**Floor-standing six-axis robot arm with a vacuum gripper for sheet blanks**

**Who needs it and why**
- Press shops that supply car makers, through cell builders who compare data sheets and replace arms on foundations already poured.
- Lifting blanks by hand is heavy work and holds up the press.

**What it must do**
- Carry 175 kg, gripper included, centred 300 mm from the tool flange. Other tools will follow.
- Lay a blank centred 2.8 m from the arm's upright axis, on a table 0.8 m high. Press and foundation are fixed.
- Turn at least 150° to each side, at 90°/s or more.
- Hold dry, flat blanks of 1.2 × 1.2 m and up to 45 kg in a full-speed swing, with a margin of 1.5.

**What it must fit**
- Foundation: eight M24 anchors on a circle of 800 mm, 7.5° to either side of each diagonal; two guide sleeves of 45 mm, round two opposite anchors.
- Base, with its sockets, within 1,200 × 800 mm.
- Tool flange to ISO 9409-1-160-11-M12.
- At most 1,600 kg with gripper, for the shop crane.

**Supply and surroundings**
- 400 V three-phase, 2.8 kW mean draw; air at 6 bar.
- Oil mist and wash-down: IP67.

**Safety**
- ISO 10218-1. Hard stops on the first three joints.
- A fitter must be able to free each brake singly, at the arm.

**Volume and cost**
- 1,500 a year.
- Works cost of €28,000 with gripper, without control cabinet.

**Our means**
- A mid-sized machine builder with sheet-metal, welding, machining, grinding, paint and assembly shops. Regular suppliers cover mouldings, forgings, castings of all kinds, gears, springs, extrusions, plating, rubber and electronics.

**Design reasoning**

## What the press asks of each joint

The worst case is full stretch with 175 kg. The load then lies 3.1 m ahead of the shoulder: 175 × 9.81 × 3.1 = 5.3 kNm. With the arm's own weight I estimate 14 kNm. At the elbow the load alone gives 175 × 9.81 × 1.97 = 3.4 kNm, about 5.5 with the forearm. At the wrist it is 175 × 9.81 × 0.5 = 0.86 kNm.

## Half the shoulder's load must go elsewhere

A 34 Nm motor on a 235:1 reducer gives 8.0 kNm, so something else has to carry the rest.

| Choice | Taken | Rejected, and why |
|---|---|---|
| Shoulder balance | Coil springs behind the shoulder | None: 14 kNm against 8. Counterweight: 7.1 kNm / (9.81 × 0.5 m) = 1,450 kg, which breaks the mass limit. Gas spring: loses force as it leaks |
| Axis 1 | Hollow reducer, motor beside it | Motor on the centre line: the cables would have to wind round the outside |
| Lower arm | One-sided, on the reducers' own bearings | Fork: a second bearing and seal at each end |
| Arm material | Ductile iron | Aluminium: 70 GPa against 170 needs 2.4 times the section inertia, and the cost aim rules it out |
| Wrist motors | In the wrist, 9 kg each | At the elbow: nested shafts would fill the tube that the cables need |

Four nested springs, 74 N/mm together, pull on an ear 215 mm from axis 2. With the lower arm at 85° they give 34 kN × 0.21 m = 7.1 kNm. About 6.9 is left for axis 2, which is rated at 7.

## Reaching the table

The shoulder stands 320 forward and 780 up. The lower arm is 1,135 long and the upper arm 1,462.5, set 200 above the elbow. The cups hang 489 below axis 5, so over the table that axis is 1,289 up, and the arm reaches 320 + √(2,611² − 509²) = 2,881 mm. Without the 250 mm extension between tube and wrist it would reach 2,628 and fall short.

The lower arm is a hollow casting, some 316 × 202 at mid-length with 10 mm walls. The arm tube is weakest behind its front bearing, at 136 outside and about 114 inside. Even the full 12 kNm peak of axis 3 gives 12 kNm / 124 cm³ = 97 MPa there, against some 250 at yield; 17.5 kNm from the bigger reducer asked for below gives 141. Fatigue at the bearing's shoulder is still to be worked out.

## Six drives

| Axis | Motor × ratio, kNm | Rated / peak, kNm | Speed | Output joint holds, kNm |
|---|---|---|---|---|
| 1 | 34 × 200 = 6.8 | 4.9 / 11 | 100°/s | 26 |
| 2 | 34 × 235 = 8.0 | 7 / 17.5 | 90°/s | 25 |
| 3 | 34 × 200 = 6.8 | 4.9 / 12 | 90°/s | 16 |
| 4 | 16 × 120 = 1.9 | 1.18 / 2.9 | 170°/s | 4 (shrink fit) |
| 5 | 11 × 144 = 1.6 | 1.18 / 2.9 | 120°/s | 5.2 |
| 6 | 11 × 101 = 1.1 | 0.59 / 1.5 | 190°/s | 2.4 |

The screwed joints hold by friction. On axis 2, for example: 16 M16 × 115 kN × 0.12 × 0.112 m = 25 kNm.

Axis 1 lifts nothing. With some 4,000 kg m² at full stretch, its peak torque reaches 90°/s in 1.57 × 4,000 / 11,000 = 0.6 s. Axis 6 can hold the rated load up to 0.34 m off its centre.

Axes 1 to 3 share one motor type, and axes 5 and 6 another. Axis 4 has a planetary gearbox and a last pair of spur gears. The gearbox's eccentric spigot sets that pair's backlash.

## Stops and brakes

A pin on the frame meets a lug on the base just past 170°. Its 30 mm neck gives way at 47 kN × 0.258 m = 12 kNm, a little over the drive's peak. Polyurethane dampers end the travel of axes 2 and 3. Six guarded buttons on the frame free one brake each.

## Eleven lines through a turning joint

The harness rises through a guard tube of 80 mm bore. It is clamped 705 mm above the floor and hangs free for 546 mm below that. At the end of the range it twists 170° / 0.546 m = 311°/m, so the cables and the air hose are of a torsion grade. Four motors' cables climb inside the lower arm, and two of these sets go on through the hollow tube. The tool's air and signals run in a 70 mm hose outside, with a return spring for the slack.

## Holding the blank

Seven bars of six cups hold 1.9 kN at 0.8 bar of vacuum. A 45 kg blank swung at 100°/s on 2.9 m sees 8.8 m/s². At a friction of 0.5 it asks 45 × (9.8 + 8.8 / 0.5) = 1.23 kN. Each bar has its own ejector. A tool changer lets other tools take over.

## Pieces and processes at 1,500 a year

| Pieces | Material | Process, and what it asks |
|---|---|---|
| Base, frame, arms, housings, balancer barrel, cap and rod eye | Ductile iron | Sand casting and machining; draft, 3 mm of stock, even walls |
| Gear cover, two wrist covers, motor cap | Aluminium A356 | Gravity die; one milled joint face |
| Spur gears | 16MnCr5 | Hobbed, case hardened, ground |
| Pivot, ear and stop pins, tool flange | 42CrMo4 | Turned |
| Piston, rod, trunnion, axles, posts, spacer, guard tube | C45 | Turned |
| Bushes; tube liner | Phosphor bronze; acetal | Turned from tube |
| Balancer springs | Spring steel | Coiled, peened, preset |
| Sheet lids, covers and plates; brackets | DC01; S235 | Laser, brackets also bent |
| Gripper upright | S355 | Bent flat bar |
| Adapter plate, hose plate and arm, button guard | 6061-T6 | Laser |
| Gripper beams and bars | 6063-T6 | Sawn slotted profile |
| Gaskets | NBR, foam | Steel-rule die |
| Two circuit boards | FR4 | Etched, reflowed |

Sand casting allows closed, hollow shapes with modest tooling. Motors, reducers, bearings, seals, clamps and vacuum parts are bought.

## Building and servicing it

1. The frame, with reducer 1, goes onto the base and is screwed from below. The harness is laid straight through both and clamped with axis 1 at zero.
2. Motor 1, the boards, reducer 2, the lower arm and motor 2 follow.
3. The balancer is closed in a press. Jack screws hold its piston until both ends are pinned, and unload the rod again for service.
4. Upper arm and wrist are built on the bench, then bolted on.
5. Hose and gripper go on last.

Each gear room has screw plugs for its oil. Axis 1 drains through a coupling in the base's skirt.

## Check against the brief

The model doesn't yet have the changes asked for below: it still has axis 3's smaller reducer and elbow, the present balancer springs and dampers, and the axis 1 pin and lug without a buffer. The battery for the brakes comes loose with the arm and isn't drawn.

- **175 kg at 300 mm:** missed for long holds at full stretch. Axis 3 then needs about 5.5 kNm against a rated 4.9, so before release it must have axis 2's reducer, rated at 7, in a wider elbow, and the balancer springs must be worked out again for the extra weight. Axis 2 works at about its rating from 45° of lean onward. The peak torques cover both; to be tested.
- **2.8 m at table height:** met, 2.88 m.
- **150° and 90°/s:** met, 170° and 100°/s.
- **Blank:** met at steady full speed with the blank level, 1.9 / 1.23 = 1.5. Speeding up, braking and lifting would eat into the margin, so the controller keeps lifting out of the swing and the blank's whole sideways acceleration to 9 m/s²: 45 × (9.8 + 9 / 0.5) = 1.25 kN, and 1.9 / 1.25 = 1.5. To be tested on real sheet.
- **Foundation and tool flange:** met: eight M24 holes on 800 mm, 7.5° off the diagonals, two opposite ones with 45 mm seats; 11 M12 and a pin hole on 160 mm.
- **Base size:** met, 1,007 × 720 mm over the sockets.
- **Mass:** met as drawn. The rated figure is 1,330 kg with gripper; adding up the pieces gives nearer 1,440 against 1,600, to be weighed. Axis 3's new reducer adds 85 − 55 = 30 kg; the elbow, springs and buffers must be added up once drawn.
- **400 V:** met. **2.8 kW mean:** to be tested.
- **Air at 6 bar:** met, the regulator takes 10.
- **IP67:** to be tested. The arm's motors, gear rooms and electrics are sealed; the cable ways between them drain. The gripper's ejector block and the tool changer are ordered to IP67, as wash-down reaches their valves, switches and contacts too.
- **Hard stops:** missed on axis 1, where the stop is too weak, and on axes 2 and 3, where the dampers are too small. The axis 1 pin has no buffer, and bends in a crash: at full speed and stretch the arm brings ½ × 4,000 × 1.75² = 6.1 kJ, which 12 kNm would take 29° to stop. Before release it needs a buffer for that energy and for the drive's push of up to 11 kNm, with pin and lug sized to its force, which may cost some of the 20° to spare. On axis 2 the load alone brings ½ × 175 × (3.1 × 1.57)² = 2.1 kJ, and on axis 3 ½ × 175 × (1.97 × 1.57)² = 0.84 kJ. A damper yields 12 mm at most before the lug meets its screw's head; at some 20 MPa on about 12 cm² it takes only 24 kN × 0.012 m = 0.3 kJ. Both axes need bigger dampers, sized for the whole arm's energy and the drive's push, with lugs to suit.
- **Brake release:** met, one button each. The buttons need 24 V, so each arm comes with a charged 24 V battery, which the handbook has kept charged beside it. Plugged into the base's signal socket, it lets a fitter free someone pinned when the supply is off, as after an emergency stop. A freed axis can sink under its load, so the handbook must have the arm propped or slung first.
- **ISO 10218-1:** to be assessed with the cabinet.
- **1,500 a year:** served by sand castings and laser-cut plates; capacity to be confirmed.
- **€28,000:** not costed; every piece must be priced before release. Iron castings, shared motors and the one-sided arm serve it.

One trade-off remains. With this gripper on, its upright and the hose limit the wrist's travel, and the controller keeps to that.

design.py (build123d, millimetres) builds the pieces and their assembly, and ends with product, the parts list, where each made piece names the folder of its shop programs. Its other words: bodies: what moves as one, the first standing still; joins: how the copies of a body hold; joints: a tree, each at 0 in the pose drawn; loops: pins that close a linkage; couples: gears, screws, belts and cables; springs: their two ends; cables: drawn only; order: each copy with the way it comes from, and how far; show: about six seconds of the product at work; stands: false if it is held, hung or bolted down; mounted: what a wall, door or bench holds; part_of: the larger machine; yearly: how many are made in a year; spec: the ratings, loads, sizes and flows of such a product; drives: what moves each axis; tools: tool points with their payload. Part 1 of 6:

FILE: design.py
"""Six-axis floor robot with a spring balancer, a tool hose and a suction frame.

Each link has a frame of its own: x forward, y to the robot's left, z up.
"""
import math
from bisect import bisect
from functools import cache
from itertools import accumulate
from typing import NamedTuple

from build123d import *


# ---------------------------------------------------------------- axes
SHOULDER_X, SHOULDER_Z = 320, 780
LOWER_ARM = 1135
ELBOW_RISE = 200
TUBE_END, EXTENSION, WRIST_LENGTH = 620, 250, 592.5
UPPER_ARM = TUBE_END + EXTENSION + WRIST_LENGTH
FLANGE_REACH = 200
POSE = {1: 68, 2: -27, 3: 28, 4: 0, 5: 89, 6: -22}
RANGE = {1: (-170, 170), 2: (-65, 85), 3: (-180, 70), 4: (-300, 300), 5: (-130, 130), 6: (-360, 360)}

# ---------------------------------------------------------------- shop sizes
STOCK = 3  # on the machined faces of castings
DRAFT = 2
LEAD_IN, EDGE_BREAK = 1, 0.5
SPIGOT_PLAY, WIDE_SPIGOT_PLAY, RUNNING_PLAY, PRESS, BUSH_PRESS = 0.04, 0.1, 0.1, 0.03, 0.08  # on the diameter
BOND_PLAY = 0.025  # for retaining compound
BUSH_PLAY = 0.2  # in a loose bush: its bore closes 0.07 as it is pressed in, and chrome takes 0.03
SHRINK = 0.1  # of a wheel that goes on hot
DOWEL, DOWEL_DEPTH = (8, 20), 11
DIAMOND, DIAMOND_LAND = (5, 7.8), 1.2  # the head of a relieved dowel, along and across the line of centres
DIAMOND_SHANK, DIAMOND_PRESS = 6, 0.015  # n6 in H7
PORT_PITCH, NIPPLE_PITCH, GREASE_WAY = 1.5, 1, 5  # DIN 908 plugs M16 x 1.5, DIN 71412 nipples M10 x 1
CORD, O_RING_GROOVE = 3, (2.5, 4)  # depth and width
GASKET, FOAM, THICK_FOAM = (1.5, 1.2), (3, 2), (6, 4)  # free and squeezed
PITCH = {3: 0.5, 4: 0.7, 5: 0.8, 6: 1, 8: 1.25, 10: 1.5, 12: 1.75, 16: 2, 20: 2.5, 24: 3}
CLEAR = {3: 3.4, 4: 4.5, 5: 5.5, 6: 6.6, 8: 9, 10: 11, 12: 13.5, 16: 17.5, 20: 22, 24: 30}
TAP_DRILL = {3: 2.5, 4: 3.3, 5: 4.2, 6: 5, 8: 6.8, 10: 8.5, 12: 10.2, 16: 14, 20: 17.5, 24: 21}
HEAD = {3: 5.5, 4: 7, 5: 8.5, 6: 10, 8: 13, 10: 16, 12: 18, 16: 24, 20: 30, 24: 36}  # ISO 4762
# Cap screws are of class 12.9. In the drives they are tightened to: M6 14 kN, M8 26 kN, M10 42 kN, M12 60 kN, M16 115 kN.
THICK_WASHER = (8.4, 23, 4)  # DIN 6340
DRILL_POINT = 140
POWER_D, WRIST_POWER_D, SIGNAL_D, LEAD_D, EARTH_D, AIR_D, VACUUM_D = 12, 10, 8, 3, 4.5, 12, 6
GROMMET_SQUEEZE, GROMMET_LIP = 1, 3  # on the diameter, in a bored hole; the width of the lip at each end


# ---------------------------------------------------------------- places and outlines
def polar(r, angle, centre=(0, 0)):
    return (centre[0] + r * math.cos(math.radians(angle)), centre[1] + r * math.sin(math.radians(angle)))


def ring(d, count, first=0, centre=(0, 0)):
    return [polar(d / 2, first + 360 * k / count, centre) for k in range(count)]


def clamp_spots(x, y):
    return [(x + side * CLAMP_PITCH / 2, y) for side in (1, -1)]


def unit(way):
    return Vector(*[float(way[0] + "1") * (axis == way[1]) for axis in "XYZ"])


def point(way, level, spot=(0, 0)):
    """A spot on the plane square to way: (y, z) along X, (x, z) along Y, (x, y) along Z."""
    u, v = spot
    return Vector(*{"X": (level, u, v), "Y": (u, level, v), "Z": (u, v, level)}[way[-1]])


def sheet(way, level):
    return {"X": Plane.YZ.offset(level), "Y": Plane.XZ.offset(-level), "Z": Plane.XY.offset(level)}[way[-1]]


def stand(way, level, spot=(0, 0)):
    """The plane at that spot whose z points along way."""
    return Plane(point(way, level, spot), x_dir=(0, 1, 0) if way[1] == "X" else (1, 0, 0), z_dir=unit(way))


def belt(discs, grow=0):
    """The outline that runs anticlockwise round discs (u, v, r); a negative r is a hollow corner."""
    discs = [(u, v, r + grow) for u, v, r in discs]
    if len(discs) == 1:
        return Face(Wire.make_circle(discs[0][2], Plane((*discs[0][:2], 0))))
    out = [math.degrees(math.atan2(b[1] - a[1], b[0] - a[0]) - math.acos((a[2] - b[2]) / math.dist(a[:2], b[:2])))
           for a, b in zip(discs, discs[1:] + discs[:1])]
    edges = []
    for k, (u, v, r) in enumerate(discs):
        after = discs[(k + 1) % len(discs)]
        sweep = (out[k] - out[k - 1]) % 360 - 360 * (r < 0)
        edges.append(Edge.make_three_point_arc(*[polar(r, out[k - 1] + sweep * t, (u, v)) for t in (0, 0.5, 1)]))
        edges.append(Edge.make_line(polar(r, out[k], (u, v)), polar(after[2], out[k], after[:2])))
    return Face(Wire(edges))


def corners(points):
    """The discs of an anticlockwise polygon whose corners (u, v, r) are rounded."""
    discs = []
    for a, b, c in zip(points[-1:] + points[:-1], points, points[1:] + points[:1]):
        back, on = (Vector(a[:2]) - Vector(b[:2])).normalized(), (Vector(c[:2]) - Vector(b[:2])).normalized()
        centre = Vector(b[:2]) + (back + on).normalized() * b[2] / math.sin(math.acos(back.dot(on)) / 2)
        discs.append((centre.X, centre.Y, math.copysign(b[2], on.cross(back).Z)))
    return discs


def oblong(u0, u1, v0, v1, r):
    return corners([(u0, v0, r), (u1, v0, r), (u1, v1, r), (u0, v1, r)])


def octagon(side, cut, r=4, centre=(0, 0)):
    a, b = side / 2, side / 2 - cut
    return corners([(centre[0] + u, centre[1] + v, r) for u, v in ((a, -b), (a, b), (b, a), (-b, a), (-a, b), (-a, -b), (-b, -a), (b, -a))])


def quarters(discs):
    """An outline and its mirror images in u and v."""
    return [[(su * u, sv * v, r) for u, v, r in discs][::su * sv] for su in (1, -1) for sv in (1, -1)]


def along_rim(discs, inset, count):
    """Evenly spaced spots inside the edge of an outline, the first half a step past its front."""
    rim = belt(discs, -inset).outer_wire()
    first = max(range(1000), key=lambda k: rim.position_at(k / 1000).X) / 1000
    return [tuple(round(c, 1) for c in tuple(rim.position_at((first + (k + 0.5) / count) % 1))[:2]) for k in range(count)]


def prism(discs, axis, start, end, draft=0, edge=0, grow=0):
    """An outline drawn out along axis from start to end, narrowing by draft, its far edge rounded."""
    shrink = abs(end - start) * math.tan(math.radians(draft))
    near, far = sheet(axis, start) * belt(discs, grow), sheet(axis, end) * belt(discs, grow - shrink)
    solid = Solid.make_loft([near.outer_wire(), far.outer_wire()],
                            ruled=True) if draft else Solid.extrude(near, point(axis, end) - point(axis, start))
    if edge:
        solid = solid.fillet(edge, solid.faces().sort_by(Axis((0, 0, 0), point(axis, end - start)))[-1].edges())
    return solid


def broken(points):
    """A profile (r, z) in which a third figure chamfers the corner."""
    out = []
    for a, b, c in zip(points[-1:] + points[:-1], points, points[1:] + points[:1]):
        out += [tuple(q + (p - q) * b[2] / math.dist(n[:2], b[:2]) for p, q in zip(n[:2], b[:2])) for n in (a, c)] if len(b) > 2 else [b]
    return out


def half_section(points):
    return Plane.XZ * Face(Wire.make_polygon(broken(points)))


def round_body(points, way="+Z", spot=(0, 0)):
    """A cast body of revolution about way: (r, level), and a third figure rounds the corner."""
    face = Face(Wire.make_polygon([p[:2] for p in points]))
    for r, z, radius in (p for p in points if len(p) > 2):
        face = face.fillet_2d(radius, [face.vertices().sort_by_distance((r, z, 0))[0]])
    return stand("+" + way[-1], 0, spot) * Solid.revolve(Plane.XZ * face, 360, Axis.Z)


def boss(d, axis, start, end, spot=(0, 0), draft=DRAFT, edge=3):
    tip = d / 2 - abs(end - start) * math.tan(math.radians(draft))
    return round_body([(0, start), (d / 2, start), (tip, end, edge) if edge else (tip, end), (0, end)], axis, spot)


def rod(d, axis, start, end, spot=(0, 0)):
    return Solid.make_cylinder(d / 2, abs(end - start), stand("+" + axis[-1], min(start, end), spot))


def sleeve(inner, outer, start, end):
    return half_section([(inner / 2, start), (outer / 2, start), (outer / 2, end), (inner / 2, end)])


# ---------------------------------------------------------------- machined features
class Facing(NamedTuple):
    """A plane face at level that looks along way; all that stands on the outline is cut off."""
    way: str
    level: float
    outline: list
    above: float = STOCK + 3

    def tools(self):
        return [prism(self.outline, self.way, self.level, self.level + float(self.way[0] + "1") * self.above)]


class Bore(NamedTuple):
    """A round pocket from the face at level, with a lead-in; cored is the hole that is there before."""
    way: str
    level: float
    centre: tuple
    d: float
    depth: float
    cored: float = 0
    above: float = 0
    lead: float = LEAD_IN

    def tools(self):
        r, mouth = self.d / 2, [(self.d / 2, -self.lead), (self.d / 2 + self.lead + 0.5, 0.5), (0, 0.5)]
        return [stand(self.way, self.level, self.centre) * Solid.revolve(half_section([(0, -self.depth), (r, -self.depth),
                                                                                       *(mouth if self.lead
                                                                                         else [(r, self.above), (0, self.above)])]), 360, Axis.Z)]


class Holes(NamedTuple):
    """Drilled holes from the face at level; tapped if thread, its length, is given."""
    way: str
    level: float
    spots: list
    d: float
    depth: float
    thread: float = 0
    spot: float = 0
    above: float = 0
    fit: bool = False
    point: float = 0  # the angle of a twist drill over 25; such holes have a flat floor otherwise
    pitch: float = 0  # of a fine thread

    @property
    def drill(self):
        return self.d if not self.thread else self.d - self.pitch if self.pitch else TAP_DRILL[self.d]

    def tools(self):
        r, top = self.drill / 2, self.above or 0.5
        side = [(r, -self.thread), (self.d / 2, -self.thread)] if 0 < self.thread < self.depth else []
        floor = [(0, -self.depth - (r / math.tan(math.radians((self.point or DRILL_POINT) / 2)) if self.drill <= 25 or self.point else 0)),
                 (r if side or not self.thread else self.d / 2, -self.depth)]
        mouth = [(self.d / 2, 0), (self.spot / 2, 0), (self.spot / 2, top)] if self.spot else [(self.d / 2, top)]
        tool = Solid.revolve(half_section([*floor, *side, *mouth, (0, top)]), 360, Axis.Z)
        return [stand(self.way, self.level, s) * tool for s in self.spots]


class Undercut(NamedTuple):
    """A groove in the wall of a bore, from level up along way; with a flank under 90 degrees, a lead-in at the bore's far end."""
    way: str
    level: float
    centre: tuple
    d: float
    width: float
    flank: float = 90

    def tools(self):
        r, top = self.d / 2, self.d / 2 - round(self.width / math.tan(math.radians(self.flank)), 3)
        return [stand(self.way, self.level, self.centre) * Solid.revolve(half_section([(0, 0), (r, 0), (top, self.width), (0, self.width)]), 360,
                                                                         Axis.Z)]


class EdgeBreak(NamedTuple):
    """A chamfer round the outline of the face at level that looks along way."""
    way: str
    level: float
    outline: list
    size: float = EDGE_BREAK

    def tools(self):
        out = float(self.way[0] + "1")
        span = self.level - out * (self.size + 1), self.level + out * 0.5
        return [prism(self.outline, self.way, *span, grow=1.5) - prism(self.outline, self.way, *span, 45, grow=1)]


def narrowed(outline, height, draft=DRAFT):
    """The outline of a drafted wall, so far from its foot."""
    return [(u, v, r - height * math.tan(math.radians(draft))) for u, v, r in outline]


def tapped(way, level, spots, m, length, **more):
    return Holes(way, level, spots, m, length + math.ceil(3 * PITCH[m]), length, **more)


def tapped_through(way, level, spots, m, length, **more):
    return Holes(way, level, spots, m, length, length, **more)


def oil_ports(way, level, spots, depth, thread=16, **more):
    return Holes(way, level, spots, 16, depth, thread, pitch=PORT_PITCH, **more)


def dowel_holes(way, level, *spots):
    return Holes(way, level, list(spots), DOWEL[0], DOWEL_DEPTH, fit=True)


def zero_seat(way, level, spot):
    """A reamed seat. With an axis at zero, the two pins of a gauge enter the seats of both its links."""
    return Holes(way, level, [spot], 8, 8, above=3, fit=True)


def machine(cuts):
    for cut in cuts:
        add(cut.tools(), mode=Mode.SUBTRACT, clean=False)


# ---------------------------------------------------------------- gears and keys
def spur(module, teeth, backlash):
    """Involute teeth of 20 degrees, with a gap on +x."""
    pitch = module * teeth / 2
    base, tip, root = pitch * math.cos(math.radians(20)), pitch + module, pitch - 1.25 * module
    involute = lambda r: math.degrees(math.tan(a := math.acos(base / r)) - a)
    half_gap = lambda r: math.degrees((math.pi + 2 * backlash) * module / 4 / pitch) + involute(r) - involute(pitch)
    low = max(base * 1.001, pitch - 0.85 * module)
    flank = [(r, half_gap(r)) for r in (low, (low + tip) / 2 - 0.1 * module, tip)]
    fillet = [(root, math.degrees(0.22 * module / root)),
              (root + 0.15 * module, math.degrees((0.43 + 0.5 / teeth) * module / (root + 0.15 * module))), flank[0]]
    edges = []
    for k in range(teeth):
        gap = 360 * k / teeth
        for side in (1, -1):
            edges += [Edge.make_three_point_arc(*[polar(r, gap + side * a) for r, a in arc]) for arc in (fillet, flank)]
        edges.append(Edge.make_line(*[polar(root, gap + side * fillet[0][1]) for side in (1, -1)]))
        edges.append(Edge.make_three_point_arc(*[polar(tip, gap + a) for a in (flank[2][1], 180 / teeth, 360 / teeth - flank[2][1])]))
    return Face(Wire(edges))


def meshed(turn, teeth, toward, mate_teeth):
    """How far a gear stands turned, to mesh with one that is turned by turn and sees it in the direction toward."""
    return toward + 180 + 180 / mate_teeth + (toward - turn) * teeth / mate_teeth


KEY = {22: (6, 2.8), 32: (10, 3.3), 120: (20, 4.9)}  # DIN 6885: width, depth in the hub; the key of the hollow tube only clocks its wheel
SPLINE = (8, 42, 48, 8)  # ISO 14: count, inner and outer diameter, width
SHAFT_END = {22: (8, 19), 32: (12, 28), 42: (12, 28)}  # DIN 332 D: thread and its length
END_WASHER = {22: (9, 30, 4), 32: (13.5, 44, 8), 42: (13.5, 56, 8)}  # hardened shaft end discs, which span the bores


def key_bar(shaft, start, end, play=0):
    width, rise = KEY[shaft]
    return Solid.make_box(shaft / 2 + rise - play, width, end - start, Plane((0, -width / 2, start)))


def spline_bars(start, end, play=0):
    count, _, outer, width = SPLINE
    return [Solid.make_box(outer / 2 - play, width, end - start, Plane((0, -width / 2, start))).rotate(Axis.Z, 360 * k / count) for k in range(count)]


# ---------------------------------------------------------------- sculpted bodies
def cross_section(x, y0, y1, z0, z1, n, slope):
    """The outline across X at x; n is how full it is. Both halves lean in from the parting at z = 0."""
    y, half, edges = (y0 + y1) / 2, (y1 - y0) / 2, []
    for high in (z1, z0):
        lean = min(slope * abs(high), 0.6 * half)
        turns = [k * math.pi / 400 for k in range(401)]
        rise = [abs(math.sin(t)) ** (2 / n) if 0 < k < 400 else 0 for k, t in enumerate(turns)]
        fine = [Vector(x, y + (half - lean * r) * math.copysign(abs(math.cos(t)) ** (2 / n), math.cos(t)), high * r) for t, r in zip(turns, rise)]
        run = [0, *accumulate((b - a).length for a, b in zip(fine, fine[1:]))]
        spots = [(bisect(run, s := run[-1] * k / 16) - 1, s) for k in range(1, 16)]
        points = [fine[0], *(fine[i] + (fine[i + 1] - fine[i]) * ((s - run[i]) / (run[i + 1] - run[i])) for i, s in spots), fine[-1]]
        ways = [Vector(0, -lean, way * high).normalized() * (run[-1] / 16) for way in (1, -1)]
        edges.append(Edge.make_spline(points, ways, parameters=list(range(17)), scale=False))
    return Wire(edges)


def barrel_end(row, depth):
    x, y0, y1, z0, z1, n = row
    return [(x + depth * (1 - math.sqrt(1 - f * f)), y0, y1, z0 * f, z1 * f, n)
            for f in (0.12, 0.2, 0.3, 0.4, 0.5, 0.6, 0.7, 0.8, 0.87, 0.93, 0.97, 0.99, 1)]


def even(rows, count):
    """Rows at even steps, on curves that pass through the given ones and never overshoot them."""
    steps = [math.hypot(b[0] - a[0], max(abs(v - u) for u, v in zip(a[1:5], b[1:5]))) for a, b in zip(rows, rows[1:])]
    rates = [[(v - u) / h for u, v in zip(a, b)] for a, b, h in zip(rows, rows[1:], steps)]
    slopes = [rates[0], *([2 * p * q / (p + q) if p * q > 0 else 0 for p, q in zip(a, b)] for a, b in zip(rates, rates[1:])), rates[-1]]
    out = []
    for i in range(count):
        s, k = i * sum(steps) / (count - 1), 0
        while k < len(steps) - 1 and s > steps[k]:
            s, k = s - steps[k], k + 1
        t, h = s / steps[k], steps[k]
        out.append([(1 + 2 * t) * (1 - t) ** 2 * a + t * (1 - t) ** 2 * h * p + t * t * (3 - 2 * t) * b + t * t * (t - 1) * h * q
                    for a, b, p, q in zip(rows[k], rows[k + 1], slopes[k], slopes[k + 1])])
    return out


def sculpted(rows, at, count, wall=0, hubs=None):
    """A smooth solid along X of at through rows (x, y0, y1, z0, z1, n); with wall, the room in it; hubs: the radii of its round ends."""
    rows = [(x, y0 + wall, y1 - wall, z0 + wall, z1 - wall, n) for x, y0, y1, z0, z1, n in rows]
    if hubs:
        rows = barrel_end(rows[0], hubs[0]) + rows[1:-1] + barrel_end(rows[-1], -hubs[1])[::-1]
    return Solid.make_loft([at * cross_section(*row, math.tan(math.radians(DRAFT))) for row in even(rows, count)])


class Reducer(NamedTuple):
    """A two-stage cycloidal reducer; z runs from its output face toward the motor."""
    name: str
    kg: float
    ratio: float
    length: float
    output: float
    case: float
    flange: float
    flange_z: tuple
    case_screws: tuple  # circle, count, thread
    output_screws: tuple
    face_ring: float  # the bore of the O-ring in the output face
    gear: float  # the input gear's diameter
    shaft: float = 0  # the motor shaft in it; none in a hollow reducer
    reach: float = 0  # where the input gear ends
    through: tuple = ()  # output screws that pass through the carrier: their angles from the middle of each post
    pin_circle: float = 0  # of the dowel, if not that of the screws

    @property
    def case_end(self):
        return 0.8 * self.length

    def case_spots(self, centre=(0, 0)):
        return ring(*self.case_screws[:2], 180 / self.case_screws[1], centre)

    def output_spots(self, centre=(0, 0)):
        d, count, _ = self.output_screws
        if self.through:
            return [polar(d / 2, post + side, centre) for post in CARRIER_POSTS for side in self.through]
        return ring(d, count, 180 / count, centre)

    def dowel_spot(self, centre=(0, 0)):
        """The pin that clocks the link on the output face."""
        return polar((self.pin_circle or self.output_screws[0]) / 2, 0, centre)


class Motor(NamedTuple):
    """An AC servo motor with brake and resolver, named by its top speed and its torques; z runs from its flange face to the rear."""
    name: str
    kg: float
    side: float
    corner: float
    length: float
    circle: float
    screw: int
    spigot: float
    shaft: float
    shaft_length: float
    rotor: tuple  # diameter, length
    flange: float  # thickness
    cover: float  # height of the connector cover
    pilot: float = 8  # the spigot's length

    @property
    def ring_z(self):
        return 3.5 - self.pilot

    def spots(self, centre=(0, 0), turn=0):
        return ring(self.circle, 4, 45 + turn, centre)


CARRIER_POSTS = (60, 180, 300)
# At a friction of 0.12 the output screws of reducer 5 hold 5.2 kN m against 2.9 at peak, and those of reducer 6 hold 2.4 against 1.5.
REDUCER = {
    1: Reducer("hollow cycloidal reducer, 4900 N m, 81:1, with main bearings", 90, 81, 150, 290, 334, 384, (75, 105), (362, 16, 12), (240, 16, 16),
               165, 124, reach=154),
    2: Reducer("cycloidal reducer, 7000 N m, 235:1, with main bearings", 85, 235, 150, 274, 310, 360, (40, 70), (336, 24, 12), (224, 16, 16), 185, 48,
               32, 198),
    3: Reducer("cycloidal reducer, 4900 N m, 200:1, with main bearings", 55, 200, 125, 244, 278, 324, (30, 55), (302, 20, 12), (196, 12, 16), 160, 48,
               32, 171),
    5: Reducer("cycloidal reducer, 1225 N m, 61:1, with main bearings", 14, 61, 80, 160, 186, 221, (44, 58), (204, 12, 8), (120, 12, 12), 140, 24,
               reach=93, through=(-30, -10, 10, 30)),
    6: Reducer("cycloidal reducer, 1000 N m, 101:1, with main bearings", 10, 101, 70, 134, 160, 190, (25, 40), (175, 12, 8), (78, 12, 10), 45, 32,
               22, 84, pin_circle=108),
}
MAIN_MOTOR = Motor("AC servo motor 5.5 kW 400 V 4000 rpm, 34 N m, 90 N m peak, with resolver and 24 V brake 60 N m, IP67", 27, 172, 14, 250, 196, 12,
                   130, 32, 62, (102, 104), 18, 48)
ARM_MOTOR = Motor("AC servo motor 3 kW 400 V 4500 rpm, 16 N m, 32 N m peak, with resolver and 24 V brake 24 N m, IP67", 14, 120, 10, 330, 136, 8, 95,
                  22, 50, (66, 150), 14, 95)
WRIST_MOTOR = Motor("AC servo motor 2 kW 400 V 4500 rpm, 11 N m, 28 N m peak, with resolver and 24 V brake 16 N m, IP67", 9, 120, 10, 215, 136, 8, 95,
                    22, 50, (66, 92), 14, 40, 14)
PLANETARY_RATIO = 35
SHOULDER_LEVEL = -9  # of the motor shafts

# ---------------------------------------------------------------- gears
BACKLASH, CLOSE_BACKLASH = 0.05, 0.005  # of the module, on each gear: ahead of a reducer, and in a last stage
MODULE = {1: 3, 4: 4, 5: 2}
CENTRE_TEETH, PINION1_TEETH = 94, 38
WHEEL4_TEETH, PINION4_TEETH = 72, 21
WHEEL5_TEETH, IDLER_TEETH, PINION5_TEETH = 80, 54, 34

# ---------------------------------------------------------------- base
SKIRT_R, SKIRT_Z, NECK_R, NECK_Z = 335, (8, 118), 209, 268
BASE_WALL = 13
FOOT_X, FOOT_Y, FOOT_Z = 377, 360, 48
ANCHOR_CIRCLE, ANCHOR_ANGLES = 800, (37.5, 52.5)
ANCHORS = [polar(ANCHOR_CIRCLE / 2, quarter + a) for quarter in (0, 90, 180, 270) for a in ANCHOR_ANGLES]
RIB_ANGLES = [side * a for side in (1, -1) for a in range(15, 151, 15)]
RIB_R, RIB_Z = 298, 182
DECK_Z, DECK_UNDER = 170, 142
DRAIN1, DRAIN_VALVE_Z = (62, 0), 60  # the oil of axis 1 runs down through the deck and out at the front
BOX_X, BOX_Y, BOX_Z = (-300, -585), 258, 200
GUARD_D, GUARD_BORE, GUARD_Z = 90, 80, (150, 388)
GUARD_LAND = 28  # the tube's top is hardened and plunge ground for the lip seal

# ---------------------------------------------------------------- frame
SHOULDER = (SHOULDER_X, SHOULDER_Z)
TABLE_R, TABLE_Z, TABLE_TOP = 217, DECK_Z + REDUCER[1].flange_z[1], 380
CENTRE_GEAR_Z, CENTRE_GEAR_WIDTH = DECK_Z + REDUCER[1].reach, 25
MOTOR1_ANGLE, MOTOR1_Z = 148, 418
MOTOR1 = polar(MODULE[1] * (CENTRE_TEETH + PINION1_TEETH) / 2, MOTOR1_ANGLE)
OUTPUT2_Y = -95
CHEEK_Y, CHEEK_R, RIM_Y = OUTPUT2_Y + REDUCER[2].flange_z[1], 197, 140
MOTOR2_Y, BULGE_Y = 112, 205
# The stop pin's neck bends at 47 kN, 12 kN m about axis 1, while its seat bears under 300 MPa. With axis 1 at zero it drops into a relief
# in the base and comes out to the front
STOP_PIN, STOP_PIN_D, STOP_NECK_D, STOP_PIN_Z = (258, 0), 40, 30, (220, 330, 384)
PIN_RELIEF, PIN_RELIEF_Z = oblong(230, 330, -36, 36, 16), 160
DAMPER_D, DAMPER_HEIGHT, DAMPER_GRIP, DAMPER_RIB, LUG_D = 42, 44, 30, 34, 42
DAMPER2_R, DAMPER2_ANGLE, DAMPER3_R, DAMPER3_ANGLE = 214, 27, 196, 20
LUG_SWEEP = 16  # degrees that a stop of axis 2 runs on behind its face

# ---------------------------------------------------------------- balancer (origin on its pivot, x along the rod)
BALANCER_Y, PIVOT = -194, (-362, 638)
LEVER = 215
LEVER_ANGLE = math.degrees(math.atan2(PIVOT[1] - SHOULDER_Z, PIVOT[0] - SHOULDER_X))
EAR = polar(LEVER, LEVER_ANGLE)
FORK_GAP, FORK_ARM, PIVOT_HEAD = 176, 38, 8  # from the barrel's middle to each arm, the arm's thickness, and that of the pin's head
BARREL_R, BARREL_BORE, BARREL_X, TRUNNION_Y = 164, 304, (-222, 274), 170
DOME_X, NECK_X, BARREL_PAD = 298, 326, (115, 0)
SPRING_SEAT, SPRING_STEP, GUIDE_X = 259, 8, (245, 305)  # each spring stands one step ahead of the one round it
ROD_D, ROD_LENGTH, EYE_LENGTH, EYE_R = 45, 573, 100, 47
# 74 N/mm together: 17.5 kN with the lower arm upright, 34 kN and 7.2 kN m at 85 degrees.
SPRINGS = {  # wire, outside, active coils and free length
    "Outer spring": (24, 290, 6.25, 720), "Middle spring": (20, 232, 8.25, 720),
    "Inner spring": (16, 182, 11, 730), "Core spring": (13, 140, 12.5, 640)}
PISTON_BACK, PISTON_FRONT, ROD_SPIGOT = -12, len(SPRINGS) * SPRING_STEP, (32, 14)

# ---------------------------------------------------------------- lower arm: z, y0, y1, x0, x1, fullness
OUTPUT3_Y = -185
HUB2_R, HUB3_R, ARM_WALL, ARM_FLANGE = 166, 146, 10, 34
LOWER_ROWS = [(-HUB2_R, -292, -100, -HUB2_R, HUB2_R, 8), (130, -322, -101, -168, 170, 8), (290, -372, -116, -172, 168, 7),
              (450, -388, -156, -178, 152, 7),
              (640, -388, -186, -182, 134, 7), (840, -384, -190, -184, 116, 7), (985, -356, -190, -172, 126, 7),
              (LOWER_ARM + HUB3_R, -318, -190, -HUB3_R, HUB3_R, 8)]
WINDOWS_Z, WINDOW_X = (505, 718), -20
ARM_BOSSES = [(WINDOW_X + x, z, y) for x in (-78, 78) for z, y in ((420, -142), (575, -171))]
CLAMP_PAD_Y, CLAMP_PITCH, CLAMP_HEIGHT, HOSE_D = -394, 56, 62, 70
HARNESS_PAD_Y, ARM_HARNESS, BASE_HARNESS = -371, (50, 42), (60, 55)  # the bore and the height of the harness clamps

# ---------------------------------------------------------------- arm housing, tube and extension (origin on axis 3)
AXIS4 = (0, ELBOW_RISE)
HUB_Y = OUTPUT3_Y + REDUCER[3].flange_z[1]
MOTOR3_Y = -5
MOTOR4_ANGLE = -6
MOTOR4 = polar(MODULE[4] * (WHEEL4_TEETH + PINION4_TEETH) / 2, MOTOR4_ANGLE, AXIS4)
HOUSING_X = (-258, 232)
GEAR_FLOOR, GEARBOX_X, MOTOR4_X = -208, -197, -125
GEARBOX_D, GEARBOX_FLANGE, GEARBOX_CIRCLE = 152, 177, 165
# The gearbox's shaft lies off its spigot. Set on by one screw hole, it moves the pinion 0.04 at most; the hole is chosen from the measured
# centres of the housing and of the lapped pair. The screws stand in round holes, and hold 2.2 kN m by friction against 0.85 at peak
GEARBOX_ECCENTRIC, GEARBOX_STEPS = polar(0.1, MOTOR4_ANGLE + 90), 16
GEARBOX_SEAT = (MOTOR4[0] + GEARBOX_ECCENTRIC[0], MOTOR4[1] + GEARBOX_ECCENTRIC[1])
GEAR_CASE, GEAR_RIM = [(*AXIS4, 174), (*MOTOR4, 111)], 19
WHEEL4_X = (-280, -255, -215)  # its hub's back, its teeth's back, and its front, on a shoulder of the tube
FRONT_BEARING, FRONT_BEARING_X = (150, 210, 38), 175  # ISO 355 taper roller bearings
REAR_BEARING, REAR_BEARING_X, WHEEL4_BORE = (130, 180, 32), -185, 120
PAD_Z, PLATE_Z = 338, 395
TUBE_R, TUBE_FLANGE_R, TUBE_FLANGE, TUBE_CIRCLE, TUBE_PILOT, TUBE_REAR = 92, 120, 22, 212, 170, -325
HATCH, HATCH_Y = [(312, 0, 14), (362, 0, 46), (446, -12, 33), (446, 12, 33), (362, 0, 46)], 101

# ---------------------------------------------------------------- wrist (origin on axis 5): x, z0, z1, y0, y1, fullness
FORK_Y, THROAT_X = 104, -232
OUTPUT5_Y = -90
LEFT_Y, RIGHT_Y, WRIST_RIM = 138, -162, 22
LEFT_SIDE = [(16, 0, 116), (-408, 0, 90)]
RIGHT_SIDE = [(0, 0, 137), (-385, 0, 98)]
MOTOR5 = (-MODULE[5] * (WHEEL5_TEETH + 4 * IDLER_TEETH + PINION5_TEETH) / 2, 0)
IDLERS = [(-MODULE[5] * (WHEEL5_TEETH + k * IDLER_TEETH) / 2, 0) for k in (1, 3)]
MOTOR5_Y, IDLER_SEAT_Y, GEARS5_Y, GEAR5_WIDTH = -128, -152, -168, 16
TRUNNION5_Y, SIDE_BEARING = 120, (70, 110, 20)
WRIST_ROWS = [(24 - WRIST_LENGTH, -119, 119, -119, 119, 2), (-500, -128, 122, -124, 122, 2.3), (-400, -140, 118, -138, 126, 2.9),
              (-300, -148, 116, -144, 127, 3.3), (-215, -150, 115, -145, 127, 3.5), (-110, -128, 100, -145, 127, 3.8)]
OUTPUT6_X = FLANGE_REACH - 25
NOSE_X, TAIL_X, MOTOR6_X, TILT_Y = OUTPUT6_X - REDUCER[6].flange_z[1], -92, 82, 100
FLANGE_D, FLANGE_CIRCLE, FLANGE_PILOT = 200, 160, 100  # ISO 9409-1-160-11-M12

# ---------------------------------------------------------------- suction frame (origin on the flange)
# Frame and blank are part of the payload.
CHANGER, ADAPTER, BEAM, BAR = 135, 15, 40, 30
BEAM_X, BEAM_LENGTH, BAR_LENGTH = 150, 1080, 1020
BAR_PITCH, BAR_COUNT, CUP_PITCH, CUP_COUNT = 175, 7, 180, 6
BEAM_Z = -CHANGER - ADAPTER - BEAM / 2
BAR_Z = BEAM_Z - (BEAM + BAR) / 2
BARS_Y = [BAR_PITCH * (k - (BAR_COUNT - 1) / 2) for k in range(BAR_COUNT)]
CUPS_X = [CUP_PITCH * (k - (CUP_COUNT - 1) / 2) for k in range(CUP_COUNT)]

FRAME = Rot(0, 0, 180)
BASE = FRAME * Rot(0, 0, -POSE[1])
LOWER = FRAME * Pos(SHOULDER_X, 0, SHOULDER_Z) * Rot(0, POSE[2], 0)
UPPER = LOWER * Pos(0, 0, LOWER_ARM) * Rot(0, POSE[3], 0)
TUBE = UPPER * Pos(0, 0, ELBOW_RISE) * Rot(POSE[4], 0, 0)
WRIST = TUBE * Pos(UPPER_ARM, 0, 0)
TILT = WRIST * Rot(0, POSE[5], 0)
TOOL = TILT * Pos(FLANGE_REACH, 0, 0) * Rot(0, -90, 0) * Rot(0, 0, -POSE[6])  # z points back into the wrist
ROD_END = (LOWER * Pos(EAR[0], BALANCER_Y, EAR[1])).position
ROD_REACH = (ROD_END - (FRAME * Pos(PIVOT[0], BALANCER_Y, PIVOT[1])).position).length
BALANCER = FRAME * Pos(PIVOT[0], BALANCER_Y, PIVOT[1]) * Rot(0, -math.degrees(math.asin((ROD_END.Z - PIVOT[1]) / ROD_REACH)), 0)
ROD_X = ROD_REACH - EYE_LENGTH - ROD_LENGTH
PISTON_X = ROD_X + ROD_SPIGOT[1] - PISTON_FRONT  # the face that bears the outer spring


# ================================================================ base
BOX_OUTLINE = corners([(BOX_X[0], 170, 8), (-400, BOX_Y, 12), (BOX_X[1] - 30, BOX_Y, 8), (BOX_X[1] - 30, -BOX_Y, 8), (-400, -BOX_Y, 12),
                       (BOX_X[0], -170, 8)])
BOX_BACK, BOX_LIP = BOX_X[1] + 18, BOX_Z - 18  # inside
BOX_INSIDE = [(-327, 155, 12), (-412, 233, 12), (BOX_BACK + 12, 233, 12), (BOX_BACK + 12, -233, 12), (-412, -233, 12), (-327, -155, 12), (0, 0, -338)]
BOX_MOUTH = corners([(-320, 160, 12), (-408, 237, 12), (BOX_BACK, 237, 12), (BOX_BACK, -237, 12), (-408, -237, 12), (-320, -160, 12)])
BOX_WINDOW = oblong(-232, 232, 30, 178, 10)
FOOT = corners([(FOOT_X, 192, 14), (FOOT_X, FOOT_Y, 34), (178, FOOT_Y, 14), (130, 240, 14), (240, 130, 14)])
FOOT_POCKET = corners([(440, 214, 20), (440, 420, 20), (214, 420, 20), (196, 282, 24), (282, 196, 24)])
LID_SCREWS = [(x, side * y) for x, y in ((-311, 50), (-311, 150), (-410, 246), (-495, 246), (-576, 234), (-576, 140), (-576, 47)) for side in (1, -1)]
PLATE_SCREWS = [(side * y, z) for y, z in ((245, 55), (245, 153), *[(y, z) for y in (70, 190) for z in (19, 189)]) for side in (1, -1)]
BOTTOM_SCREWS, GUARD_SCREWS = ring(2 * SKIRT_R - BASE_WALL, 4), ring(106, 4, 45)
BOX_FLOOR, BOX_CLAMP, EARTH_SCREW = SKIRT_Z[0] + 8, (-405, 0), (-500, 195)
BOX_ENTRY_X, BOX_ENTRY, BASE_HARNESS_Z = -340, (60, 25), BOX_FLOOR + BASE_HARNESS[1]  # the grommet's bore, and the room between its lips


@cache
def base_body():
    bottom, knee = SKIRT_Z
    with BuildPart() as feet:
        add([prism(foot, "Z", -STOCK, 190, DRAFT) for foot in quarters(FOOT)])
        add(round_body([(0, -9), (560, -9), (560, FOOT_Z + 7), (432, FOOT_Z + 8, 20), (345, knee + 8, 20), (250, 168), (0, 168)]),
            mode=Mode.INTERSECT)
    with BuildPart() as part:
        add(round_body([(0, bottom), (SKIRT_R, bottom), (SKIRT_R - 4, knee, 14), (NECK_R + 3, 206, 30), (NECK_R + 1, NECK_Z, 4), (0, NECK_Z)]))
        add(feet.part)
        add([prism(pocket, "Z", 240, FOOT_Z + STOCK, 4, 8, grow=13) for pocket in quarters(FOOT_POCKET)], mode=Mode.SUBTRACT)
        add(prism(BOX_OUTLINE, "Z", bottom, BOX_Z + STOCK, 1))
        add(prism(oblong(BOX_X[0] - 34, BOX_X[0] + 45, -202, 202, 6), "Z", bottom, knee, 1))
        add([prism(oblong(216, RIB_R + 3, -17, 17, 9), "Z", knee, RIB_Z, 3, 3).rotate(Axis.Z, angle) for angle in RIB_ANGLES])
        add(prism(oblong(-284, -200, -24, 24, 8), "Z", 150, 254, DRAFT, 4))  # the lug that the stop pin meets
        add(prism(PIN_RELIEF, "Z", PIN_RELIEF_Z + 45, PIN_RELIEF_Z, 3, 5), mode=Mode.SUBTRACT)
        add(round_body([(0, DECK_Z + 6), (156, DECK_Z + 6), (166, DECK_Z), (194, DECK_Z, 8), (198, NECK_Z + 1), (0, NECK_Z + 1)]), mode=Mode.SUBTRACT)
    return part.part


@cache
def base_rooms():
    """The cone thickens toward the deck, through which the ribs are fed as they freeze"""
    inside, under = SKIRT_R - BASE_WALL, DECK_UNDER - STOCK
    with BuildPart() as skirt:
        add(round_body([(0, -20), (inside + 1, -20), (inside - 4, SKIRT_Z[1] - 7, 10), (236, 167, 40), (206, 145, 10), (160, under, 10),
                        (GUARD_BORE / 2, under), (GUARD_BORE / 2, 200), (0, 200)]))
        add(prism(PIN_RELIEF, "Z", 190, PIN_RELIEF_Z - BASE_WALL, 3, 6, grow=BASE_WALL + 10), mode=Mode.SUBTRACT)
    return [skirt.part,
            prism(BOX_INSIDE, "Z", BOX_LIP, BOX_FLOOR, 0.5, 6), prism(BOX_MOUTH, "Z", BOX_Z + 20, 150, 0.5, 4),
            prism(BOX_WINDOW, "X", BOX_BACK + 15, -660),
            prism(oblong(-BOX_Y - 20, BOX_Y + 20, -20, BOX_Z + 20, 5), "X", BOX_X[1], -660)]


BASE_FIXTURE = Holes("+Z", DECK_Z + 1, ring(360, 4, 45), 9, 32)  # they hold the casting on the mill, and drain the neck
BASE_DECK_HOLES = Holes("-Z", DECK_UNDER, REDUCER[1].output_spots(), CLEAR[16], DECK_Z - DECK_UNDER + 8, spot=28, above=8)
BASE_ANCHOR_HOLES = Holes("+Z", FOOT_Z, ANCHORS, CLEAR[24], FOOT_Z + 5, spot=48, above=80)
DRAIN_PORT = Holes("-Z", DECK_UNDER, [DRAIN1], 16, 16, 12, spot=24, above=8, pitch=PORT_PITCH)
BASE_CUTS = [
    *[Facing("-Z", 0, [(u, v, r + 5) for u, v, r in foot]) for foot in quarters(FOOT)],
    *[EdgeBreak("-Z", 0, narrowed(foot, STOCK)) for foot in quarters(FOOT)],
    BASE_DECK_HOLES,
    Holes("-Z", 0, ANCHORS[::4], 45, 20, fit=True),  # for the foundation's two guide sleeves
    DRAIN_PORT, Holes("-Z", DECK_UNDER + DRAIN_PORT.depth, [DRAIN1], 8, 14),  # the passage from the oil room into the port
    Facing("+Z", BOX_Z, [(u, v, r + 5) for u, v, r in BOX_OUTLINE]), EdgeBreak("+Z", BOX_Z, narrowed(BOX_OUTLINE, BOX_Z - SKIRT_Z[0], 1)),
    Bore("+Z", DECK_Z + 6, (0, 0), REDUCER[1].output, 6, GUARD_BORE),
    Bore("+Z", DECK_Z, (0, 0), GUARD_D, DECK_Z - GUARD_Z[0], GUARD_BORE),
    BASE_ANCHOR_HOLES, tapped("+Z", DECK_Z, GUARD_SCREWS, 5, 10), dowel_holes("+Z", DECK_Z, REDUCER[1].dowel_spot()),
    tapped("+Z", RIB_Z, [polar(RIB_R - 26, a) for a in RIB_ANGLES], 10, 16),  # for blocks that shorten the range
    tapped("+Z", BOX_Z, LID_SCREWS, 6, 13),
]
LEVELLING_HOLES = tapped_through("+Z", FOOT_Z + STOCK, [(su * x, sv * (FOOT_Y - 22)) for x in (300, 345) for su in (1, -1) for sv in (1, -1)], 12,
                                 FOOT_Z + 7)
LIFTING_HOLES = tapped("+Z", FOOT_Z + STOCK, [(su * 345, sv * 298) for su in (1, -1) for sv in (1, -1)], 20, 32)  # for the eyes that lift the robot
DRAIN_VALVE_HOLE = oil_ports("+X", SKIRT_R - 1, [(0, DRAIN_VALVE_Z)], 16)
BASE_JIG = [BASE_FIXTURE, LEVELLING_HOLES, LIFTING_HOLES, DRAIN_VALVE_HOLE, zero_seat("-Y", -NECK_R - 1, (0, 252)),
            Holes("-X", BOX_ENTRY_X, [(0, BASE_HARNESS_Z)], BOX_ENTRY[0], BOX_ENTRY[1] + 3, fit=True, point=118),
            tapped("-X", BOX_X[1], PLATE_SCREWS, 6, 11), tapped("-Z", SKIRT_Z[0], BOTTOM_SCREWS, 6, 13),
            tapped_through("-Z", SKIRT_Z[0], clamp_spots(*BOX_CLAMP), 8, 9), tapped_through("-Z", SKIRT_Z[0], [EARTH_SCREW], 6, 9)]


def make_base():
    with BuildPart() as part:
        add(base_body())
        add(base_rooms(), mode=Mode.SUBTRACT)
        machine(BASE_CUTS + BASE_JIG)
    return part.part


# ================================================================ frame
def stop_angle(radius):
    """From a damper's middle to the middle of the lug that it meets one degree past the range."""
    return math.degrees((DAMPER_D + LUG_D) / 2 / radius) + 1


STOPS2, STOP2_HEELS = [[polar(DAMPER2_R, 90 - end - side * (DAMPER2_ANGLE + stop_angle(DAMPER2_R) + sweep), SHOULDER)
                        for end, side in zip(RANGE[2], (-1, 1))]
                       for sweep in (0, LUG_SWEEP)]
CHEEK = [(*SHOULDER, CHEEK_R), (*STOPS2[0], 30), (112, 392, 40), (250, 392, 40), (388, 432, -60), (*STOPS2[1], 30)]
RIM = [(*SHOULDER, CHEEK_R - 4), (-66, 404, 34), (252, 404, 34), (388, 432, -66), (462, 656, 34)]
MOTOR_POCKET = [(*SHOULDER, 166), (136, 692, 14), (446, 692, 14)]
RIB_POCKET = corners([(462, 652, 14), (312, 652, 16), (304, 560, 40), (308, 478, 12)])
BULGE = corners([(292, 366, 24), (292, 560, 60), (258, 664, 40), (84, 664, 40), (-122, 366, 24)])
BULGE_ROOM = corners([(276, 384, 14), (276, 558, 44), (246, 648, 24), (94, 648, 24), (-48, 446, 14), (-48, 384, 14)])
CHEEK_ROOM = corners([(280, 402, 14), (288, 596, 14), (196, 640, 14), (104, 690, 10), (96, 388, 14), (190, 388, 20), (225, 402, 20)])
TOP_LUG = corners([(372, 950, 10), (354, 1018, 14), (205, 1018, 14), (180, 900, 10)])
CRADLE = [(-60, -90, 110), (-250, -6, 34), (-272, BALANCER_Y - FORK_GAP - 12, 30), (-190, BALANCER_Y - FORK_GAP - 12, 30)]
CRADLE_Z, CRADLE_THICK = 399, 49
CRADLE_FILLET, FORK_FILLET = 16, 25  # where the cradle meets the table, and the fork's outer arm the cradle
BALANCER_ARM = [(*PIVOT, 62), (-258, 400, 42), (-204, 400, 42)]
BOARD_ROOM, BOARD_COVER = oblong(120, 262, 412, 566, 14), oblong(102, 280, 394, 584, 16)
BOARD_COVER_SCREWS = [(x, z) for x in (110, 272) for z in (410, 489, 568)]
BUTTON_PLATE, BUTTONS = [(112, 444, 26), (112, 538, 26)], [(112, 491 + 20 * (k - 2.5)) for k in range(6)]
BUTTON_SCREWS, BUTTON_WELL = [(112 + side * 19, z) for side in (1, -1) for z in (446, 536)], 17
BATTERY, BATTERY_LENGTH, BATTERY_COVER, BATTERY_SCREWS = (231, 460), 52, oblong(192, 270, 424, 496, 6), [(199, 460), (263, 460)]
BUTTON_WINDOW, BATTERY_WINDOW = oblong(99, 125, 431, 551, 12), oblong(206, 256, 432, 488, 8)
FRAME_CLAMP = (-262, 470)
COLLAR_ANGLE = 225  # where the bracket of the clamp over axis 1 has its foot
COLLAR_FOOT_SCREWS, COLLAR_SCREWS = [[polar(95, turn + side * 18) for side in (1, -1)] for turn in (0, COLLAR_ANGLE)]
COLLAR_Z = 705  # the middle of that clamp; under it the harness stands free, and takes the twist of axis 1
BULGE_BOSS, TOP_LUG_HOLE = (48, 556), (338, 990)
PLUG_BOSSES = [polar(130, 100, SHOULDER), polar(140, 44, SHOULDER)]
MOTOR_PAD, MOTOR2_PAD_Y = 92, 90
ENTRY_X, CABLE_ENTRY, FRAME_ENTRY = 76, (50, 500), (40, 26)  # the grommet's place, its bore, and the room between its lips
STOP_SCREW = (STOP_PIN[0], 358)


def motor_face(way, level, centre):
    """The face, spigot bore and tapped holes for a main motor."""
    return [Facing(way, level, oblong(centre[0] - 99, centre[0] + 99, centre[1] - 99, centre[1] + 99, 33)),
            Bore(way, level, centre, MAIN_MOTOR.spigot, 12, MAIN_MOTOR.spigot - 2 * STOCK),
            tapped(way, level, MAIN_MOTOR.spots(centre), 12, 21)]


def motor_pad(centre):
    return oblong(centre[0] - MOTOR_PAD, centre[0] + MOTOR_PAD, centre[1] - MOTOR_PAD, centre[1] + MOTOR_PAD, 24)


def cradle_fillet():
    """Under the cradle the table's wall rises straight, and runs out into the underside."""
    under = CRADLE_Z - CRADLE_THICK
    with BuildPart() as part:
        add(round_body([(0, TABLE_Z), (TABLE_R, TABLE_Z), (TABLE_R, under, CRADLE_FILLET), (TABLE_R + 2 * CRADLE_FILLET, under), (0, TABLE_TOP)]))
        add(prism(CRADLE, "Z", 0, CRADLE_Z, grow=-13), mode=Mode.INTERSECT)
    return part.part


def fork_fillet():
    """Between the cradle and the outer arm of the balancer's fork."""
    face = BALANCER_Y - FORK_GAP
    with BuildPart() as part:
        add(prism(BALANCER_ARM, "Y", face, face + FORK_FILLET))
        add(prism(oblong(face, BALANCER_Y, CRADLE_Z, SHOULDER_Z, FORK_FILLET), "X", 0, 2 * PIVOT[0]), mode=Mode.SUBTRACT)
    return part.part

@cache
def frame_body():
    with BuildPart() as part:
        add(round_body([(0, TABLE_Z - STOCK), (TABLE_R, TABLE_Z - STOCK), (TABLE_R, 334, 14), (180, TABLE_TOP, 20), (0, TABLE_TOP)]))
        add(prism(CHEEK, "Y", CHEEK_Y - STOCK, 102, 3, 10))
        add(prism(RIM, "Y", 84, RIM_Y, 13, 4))
        add(prism(BULGE, "Y", 96, BULGE_Y, 4, 14))
        add(prism(TOP_LUG, "Y", CHEEK_Y + 2, 36, DRAFT, 4))
        add(prism(MOTOR_POCKET, "Y", RIM_Y + 1, MOTOR2_Y - 8, 8, 6), mode=Mode.SUBTRACT)
        add(prism(RIB_POCKET, "Y", RIM_Y + 1, 62, DRAFT, 6), mode=Mode.SUBTRACT)
        add([prism(motor_pad(SHOULDER), "Y", MOTOR2_PAD_Y, MOTOR2_Y - 1, DRAFT),  # its chamfer is cast: the rim is in a cutter's way
             prism(narrowed(motor_pad(SHOULDER), MOTOR2_Y - 1 - MOTOR2_PAD_Y), "Y", MOTOR2_Y - 1, MOTOR2_Y + STOCK, 45)])
        add([boss(36, "Y", MOTOR2_Y - 10, MOTOR2_Y + STOCK, spot) for spot in PLUG_BOSSES])
        add([boss(30, "Y", BULGE_Y - 8, BULGE_Y + 4, BULGE_BOSS, 10), prism([(44, 512, 5), (70, 524, 5)], "Y", BULGE_Y - 2, BULGE_Y + 4, 10, 2)])
        add([prism([(*face, LUG_D / 2 + 1), (*heel, LUG_D / 2 + 1)], "Y", CHEEK_Y, -80, DRAFT, 3) for face, heel in zip(STOPS2, STOP2_HEELS)])
        add([prism(CRADLE, "Z", 386, end, 4, edge) for end, edge in ((CRADLE_Z - CRADLE_THICK, 10), (CRADLE_Z, 5))])
        add(cradle_fillet())
        add(prism(corners([(425, 606, 10), (308, 600, 10), (306, 486, 10)]), "Y", 70, -10, DRAFT, 6), mode=Mode.SUBTRACT)
        for side in (1, -1):
            add(prism(BALANCER_ARM, "Y", BALANCER_Y + side * FORK_GAP, BALANCER_Y + side * (FORK_GAP + FORK_ARM), 4, 12))
        add(fork_fillet())
        add(prism([(u, v, r + 10) for u, v, r in motor_pad(MOTOR1)], "Z", 402, 700), mode=Mode.SUBTRACT)
        add(round_body([(0, 296), (82, 296, 24), (88, 345, 30), (104, 392), (0, 392)], "Z", MOTOR1))
        add(prism(motor_pad(MOTOR1), "Z", MOTOR1_Z + STOCK, 376, DRAFT, 12))
        add(EdgeBreak("+Z", MOTOR1_Z + STOCK, motor_pad(MOTOR1), STOCK + 1).tools(), mode=Mode.SUBTRACT)  # cast: the fork is in a cutter's way
        add(prism([(*STOP_PIN, 43), (TABLE_R - 10, 0, 36)], "Z", STOP_PIN_Z[2] + 2, STOP_PIN_Z[1], DRAFT, 6))
    return part.part


@cache
def frame_rooms():
    seat1, seat2, spigot = REDUCER[1].case / 2 - STOCK, REDUCER[2].case / 2 - STOCK, MAIN_MOTOR.spigot / 2 - STOCK
    # Behind the seat of reducer 2 its oil room widens, and keeps the rim's walls even
    bay = round_body([(0, 18), (178, 18, 10), (176, 86, 10), (134, 86, 10), (116, 72), (0, 72)], "Y", SHOULDER)
    return [round_body([(0, 250), (seat1, 250), (seat1, 289), (154, 289), (154, 296), (172, 310), (200, 310, 8), (200, 332, 8), (174, 362, 14),
                        (48, 362), (48, TABLE_TOP), (74, TABLE_TOP), (76, 410), (0, 410)]),
            round_body([(0, 312), (67, 312, 10), (67, 402, 4), (spigot, 409), (spigot, 450), (0, 450)], "Z", MOTOR1),
            round_body([(0, -50), (seat2, -50), (seat2, 25), (140, 25), (126, 50, 10), (122, 72, 14), (67, 76), (67, 97), (spigot, 103),
                        (spigot, 140), (0, 140)], "Y", SHOULDER),
            prism(BOARD_ROOM, "Y", CHEEK_Y - 20, 0),
            prism(CHEEK_ROOM, "Y", 130, CHEEK_Y + 16, 1, 6),
            bay & prism(corners([(100, 730, 10), (215, 672, 10), (540, 672, 10), (540, 1000, 10), (100, 1000, 10)]), "Y", 0, 100),
            prism(BULGE_ROOM, "Y", 102, BULGE_Y - 12, 3.5, 8),
            *[prism(window, "Y", 170, BULGE_Y + 20) for window in (BUTTON_WINDOW, BATTERY_WINDOW)]]


PIVOT_HOLES = [Holes(way, BALANCER_Y + unit(way).Y * (FORK_GAP + FORK_ARM - PIVOT_HEAD), [PIVOT], 50, FORK_ARM, spot=68,
                     above=PIVOT_HEAD + 1, fit=True) for way in ("+Y", "-Y")]  # the pins' heads stop on the milled floors
FRAME_PLUGS = oil_ports("+Y", MOTOR2_Y, PLUG_BOSSES, 40, spot=24, above=6)
FRAME_DRAIN = oil_ports("+Y", RIM_Y - 1, [(290, 642)], 118, spot=24, above=6)  # from the bottom of reducer 2
TABLE_PLUGS = oil_ports("+Y", TABLE_R - 3, [(0, 312)], 66, spot=24, above=6)
FILL_PLUG = oil_ports("+Z", CRADLE_Z - 1, [(10, -140)], 40, spot=24, above=3)  # for the oil of axis 1
PIVOT_GROOVE_Y = FORK_GAP + (FORK_ARM - PIVOT_HEAD) / 2
PIVOT_SCREWS = tapped_through("-X", PIVOT[0] - 62, [(BALANCER_Y + side * PIVOT_GROOVE_Y, PIVOT[1]) for side in (1, -1)], 10, 38)
# Holes that screw the casting to the mill's table
FRAME_FIXTURE_Z = Holes("+Z", CRADLE_Z, [(-250, -335), (-195, -335), (-235, -250), (-250, -130), (-205, -180), (-150, -225)], 9, CRADLE_THICK + 2)
FRAME_FIXTURE_Y = Holes("+Y", 70, [TOP_LUG_HOLE, (232, 988), (326, 540), (324, 580), (352, 582), (380, 590)], 9, 104)
FRAME_CUTS = [
    Facing("-Z", TABLE_Z, [(0, 0, TABLE_R + 5)]), EdgeBreak("-Z", TABLE_Z, [(0, 0, TABLE_R)]),
    Bore("-Z", TABLE_Z, (0, 0), REDUCER[1].case, 17, 306),
    tapped("-Z", TABLE_Z, REDUCER[1].case_spots(), 12, 24),
    *motor_face("+Z", MOTOR1_Z, MOTOR1),
    Bore("+Z", TABLE_TOP, (0, 0), 110, 12, 96, lead=0),
    Bore("-Y", CHEEK_Y - STOCK, SHOULDER, REDUCER[2].flange + 8, STOCK, REDUCER[2].case - 2 * STOCK, above=1, lead=0),
    Bore("-Y", CHEEK_Y, SHOULDER, REDUCER[2].case, 53, 270),
    tapped("-Y", CHEEK_Y, REDUCER[2].case_spots(SHOULDER), 12, 24),
    tapped("-Y", CHEEK_Y - STOCK, BOARD_COVER_SCREWS, 6, 12),
    *motor_face("+Y", MOTOR2_Y, SHOULDER),
    FRAME_PLUGS, FRAME_DRAIN, TABLE_PLUGS,
    tapped_through("+Y", BULGE_Y, BUTTON_SCREWS + BATTERY_SCREWS, 5, 13), tapped("+Y", BULGE_Y + 4, [BULGE_BOSS], 8, 8),
]
FRAME_JIG = [FRAME_FIXTURE_Z, FRAME_FIXTURE_Y, Holes("-Z", STOP_PIN_Z[1], [STOP_PIN], STOP_PIN_D, STOP_PIN_Z[2] - STOP_PIN_Z[1], fit=True, point=118),
             tapped_through("-Y", -43, [STOP_SCREW], 10, 25),
             Holes("-X", ENTRY_X, [CABLE_ENTRY], FRAME_ENTRY[0], FRAME_ENTRY[1] + 3, fit=True, point=118),
             tapped("-Y", BALANCER_Y - FORK_GAP - FORK_ARM, [(FRAME_CLAMP[0] + side * CLAMP_PITCH / 2, FRAME_CLAMP[1]) for side in (1, -1)], 8, 14)]
FRAME_LAST = [PIVOT_SCREWS, FILL_PLUG, Holes("+Y", 36, [TOP_LUG_HOLE], 16, 12, point=118), Holes("+Y", BULGE_Y, [(103, 607)], 12, 4),
              tapped("+Z", 1018, [(280, 6)], 20, 32),  # for a lifting eye
              tapped("+Z", CRADLE_Z, COLLAR_SCREWS, 8, 14),
              zero_seat("-Y", -TABLE_R, (0, 290)), zero_seat("+Y", 36, (SHOULDER_X, 1004))]


def make_frame():
    with BuildPart() as part:
        add(frame_body())
        for room in frame_rooms():
            add(room, mode=Mode.SUBTRACT)
        machine([*FRAME_CUTS, *FRAME_JIG, *PIVOT_HOLES, *FRAME_LAST])
    return part.part


# ================================================================ lower arm
ALONG_ARM = Plane((0, 0, 0), x_dir=(0, 0, 1), z_dir=(-1, 0, 0))
ELBOW = (0, LOWER_ARM)
EAR_LUG, EAR_GAP, EYE_BEARING = 30, 24, (35, 72, 28)  # each lug's thickness, half the slot
EAR_PAD_Y, EAR_SEAT = BALANCER_Y + EAR_GAP - 1, BALANCER_Y + EAR_GAP + 12  # the face that the pin clamps the bearing to, and the floor of its hole
EAR_SPACER = (EYE_BEARING[0] + 0.1, 43, EAR_PAD_Y - BALANCER_Y - EYE_BEARING[2] / 2)
ZERO2, LIFTING_BOSS, BUMPER, BUMPER_X = (0, 270), (63, 668), (-224, 735), 128
ARM_RECESSES = [(285, -370.5, -11.6), (883, -378.5, 9.3)]  # z, and the level and slope of the outer face there


def arm_rows(rows):
    return [(z, y0, y1, -x1, -x0, n) for z, y0, y1, x0, x1, n in rows]


def damper_rib(radius, middle, angle, centre, level, height):
    """The arc between two dampers that takes their blow, with their seats as they are cast."""
    ends = [(*polar(radius, middle + side * (angle - 5), centre), 19) for side in (-1, 1)]
    with BuildPart() as rib:
        add(prism([ends[0], (*centre, radius + 17), ends[1], (*centre, 21 - radius)], "Y", level, level + height, DRAFT))
        add([rod(DAMPER_D - 4, "Y", level, level + height, polar(radius, middle + side * angle, centre)) for side in (-1, 1)], mode=Mode.SUBTRACT)
    return rib.part


def on_slope(solid, y, z, slope):
    """A feature drawn about the origin, laid on a side of the arm that leans by slope."""
    return Pos(0, y, z) * Rot(-slope, 0, 0) * solid
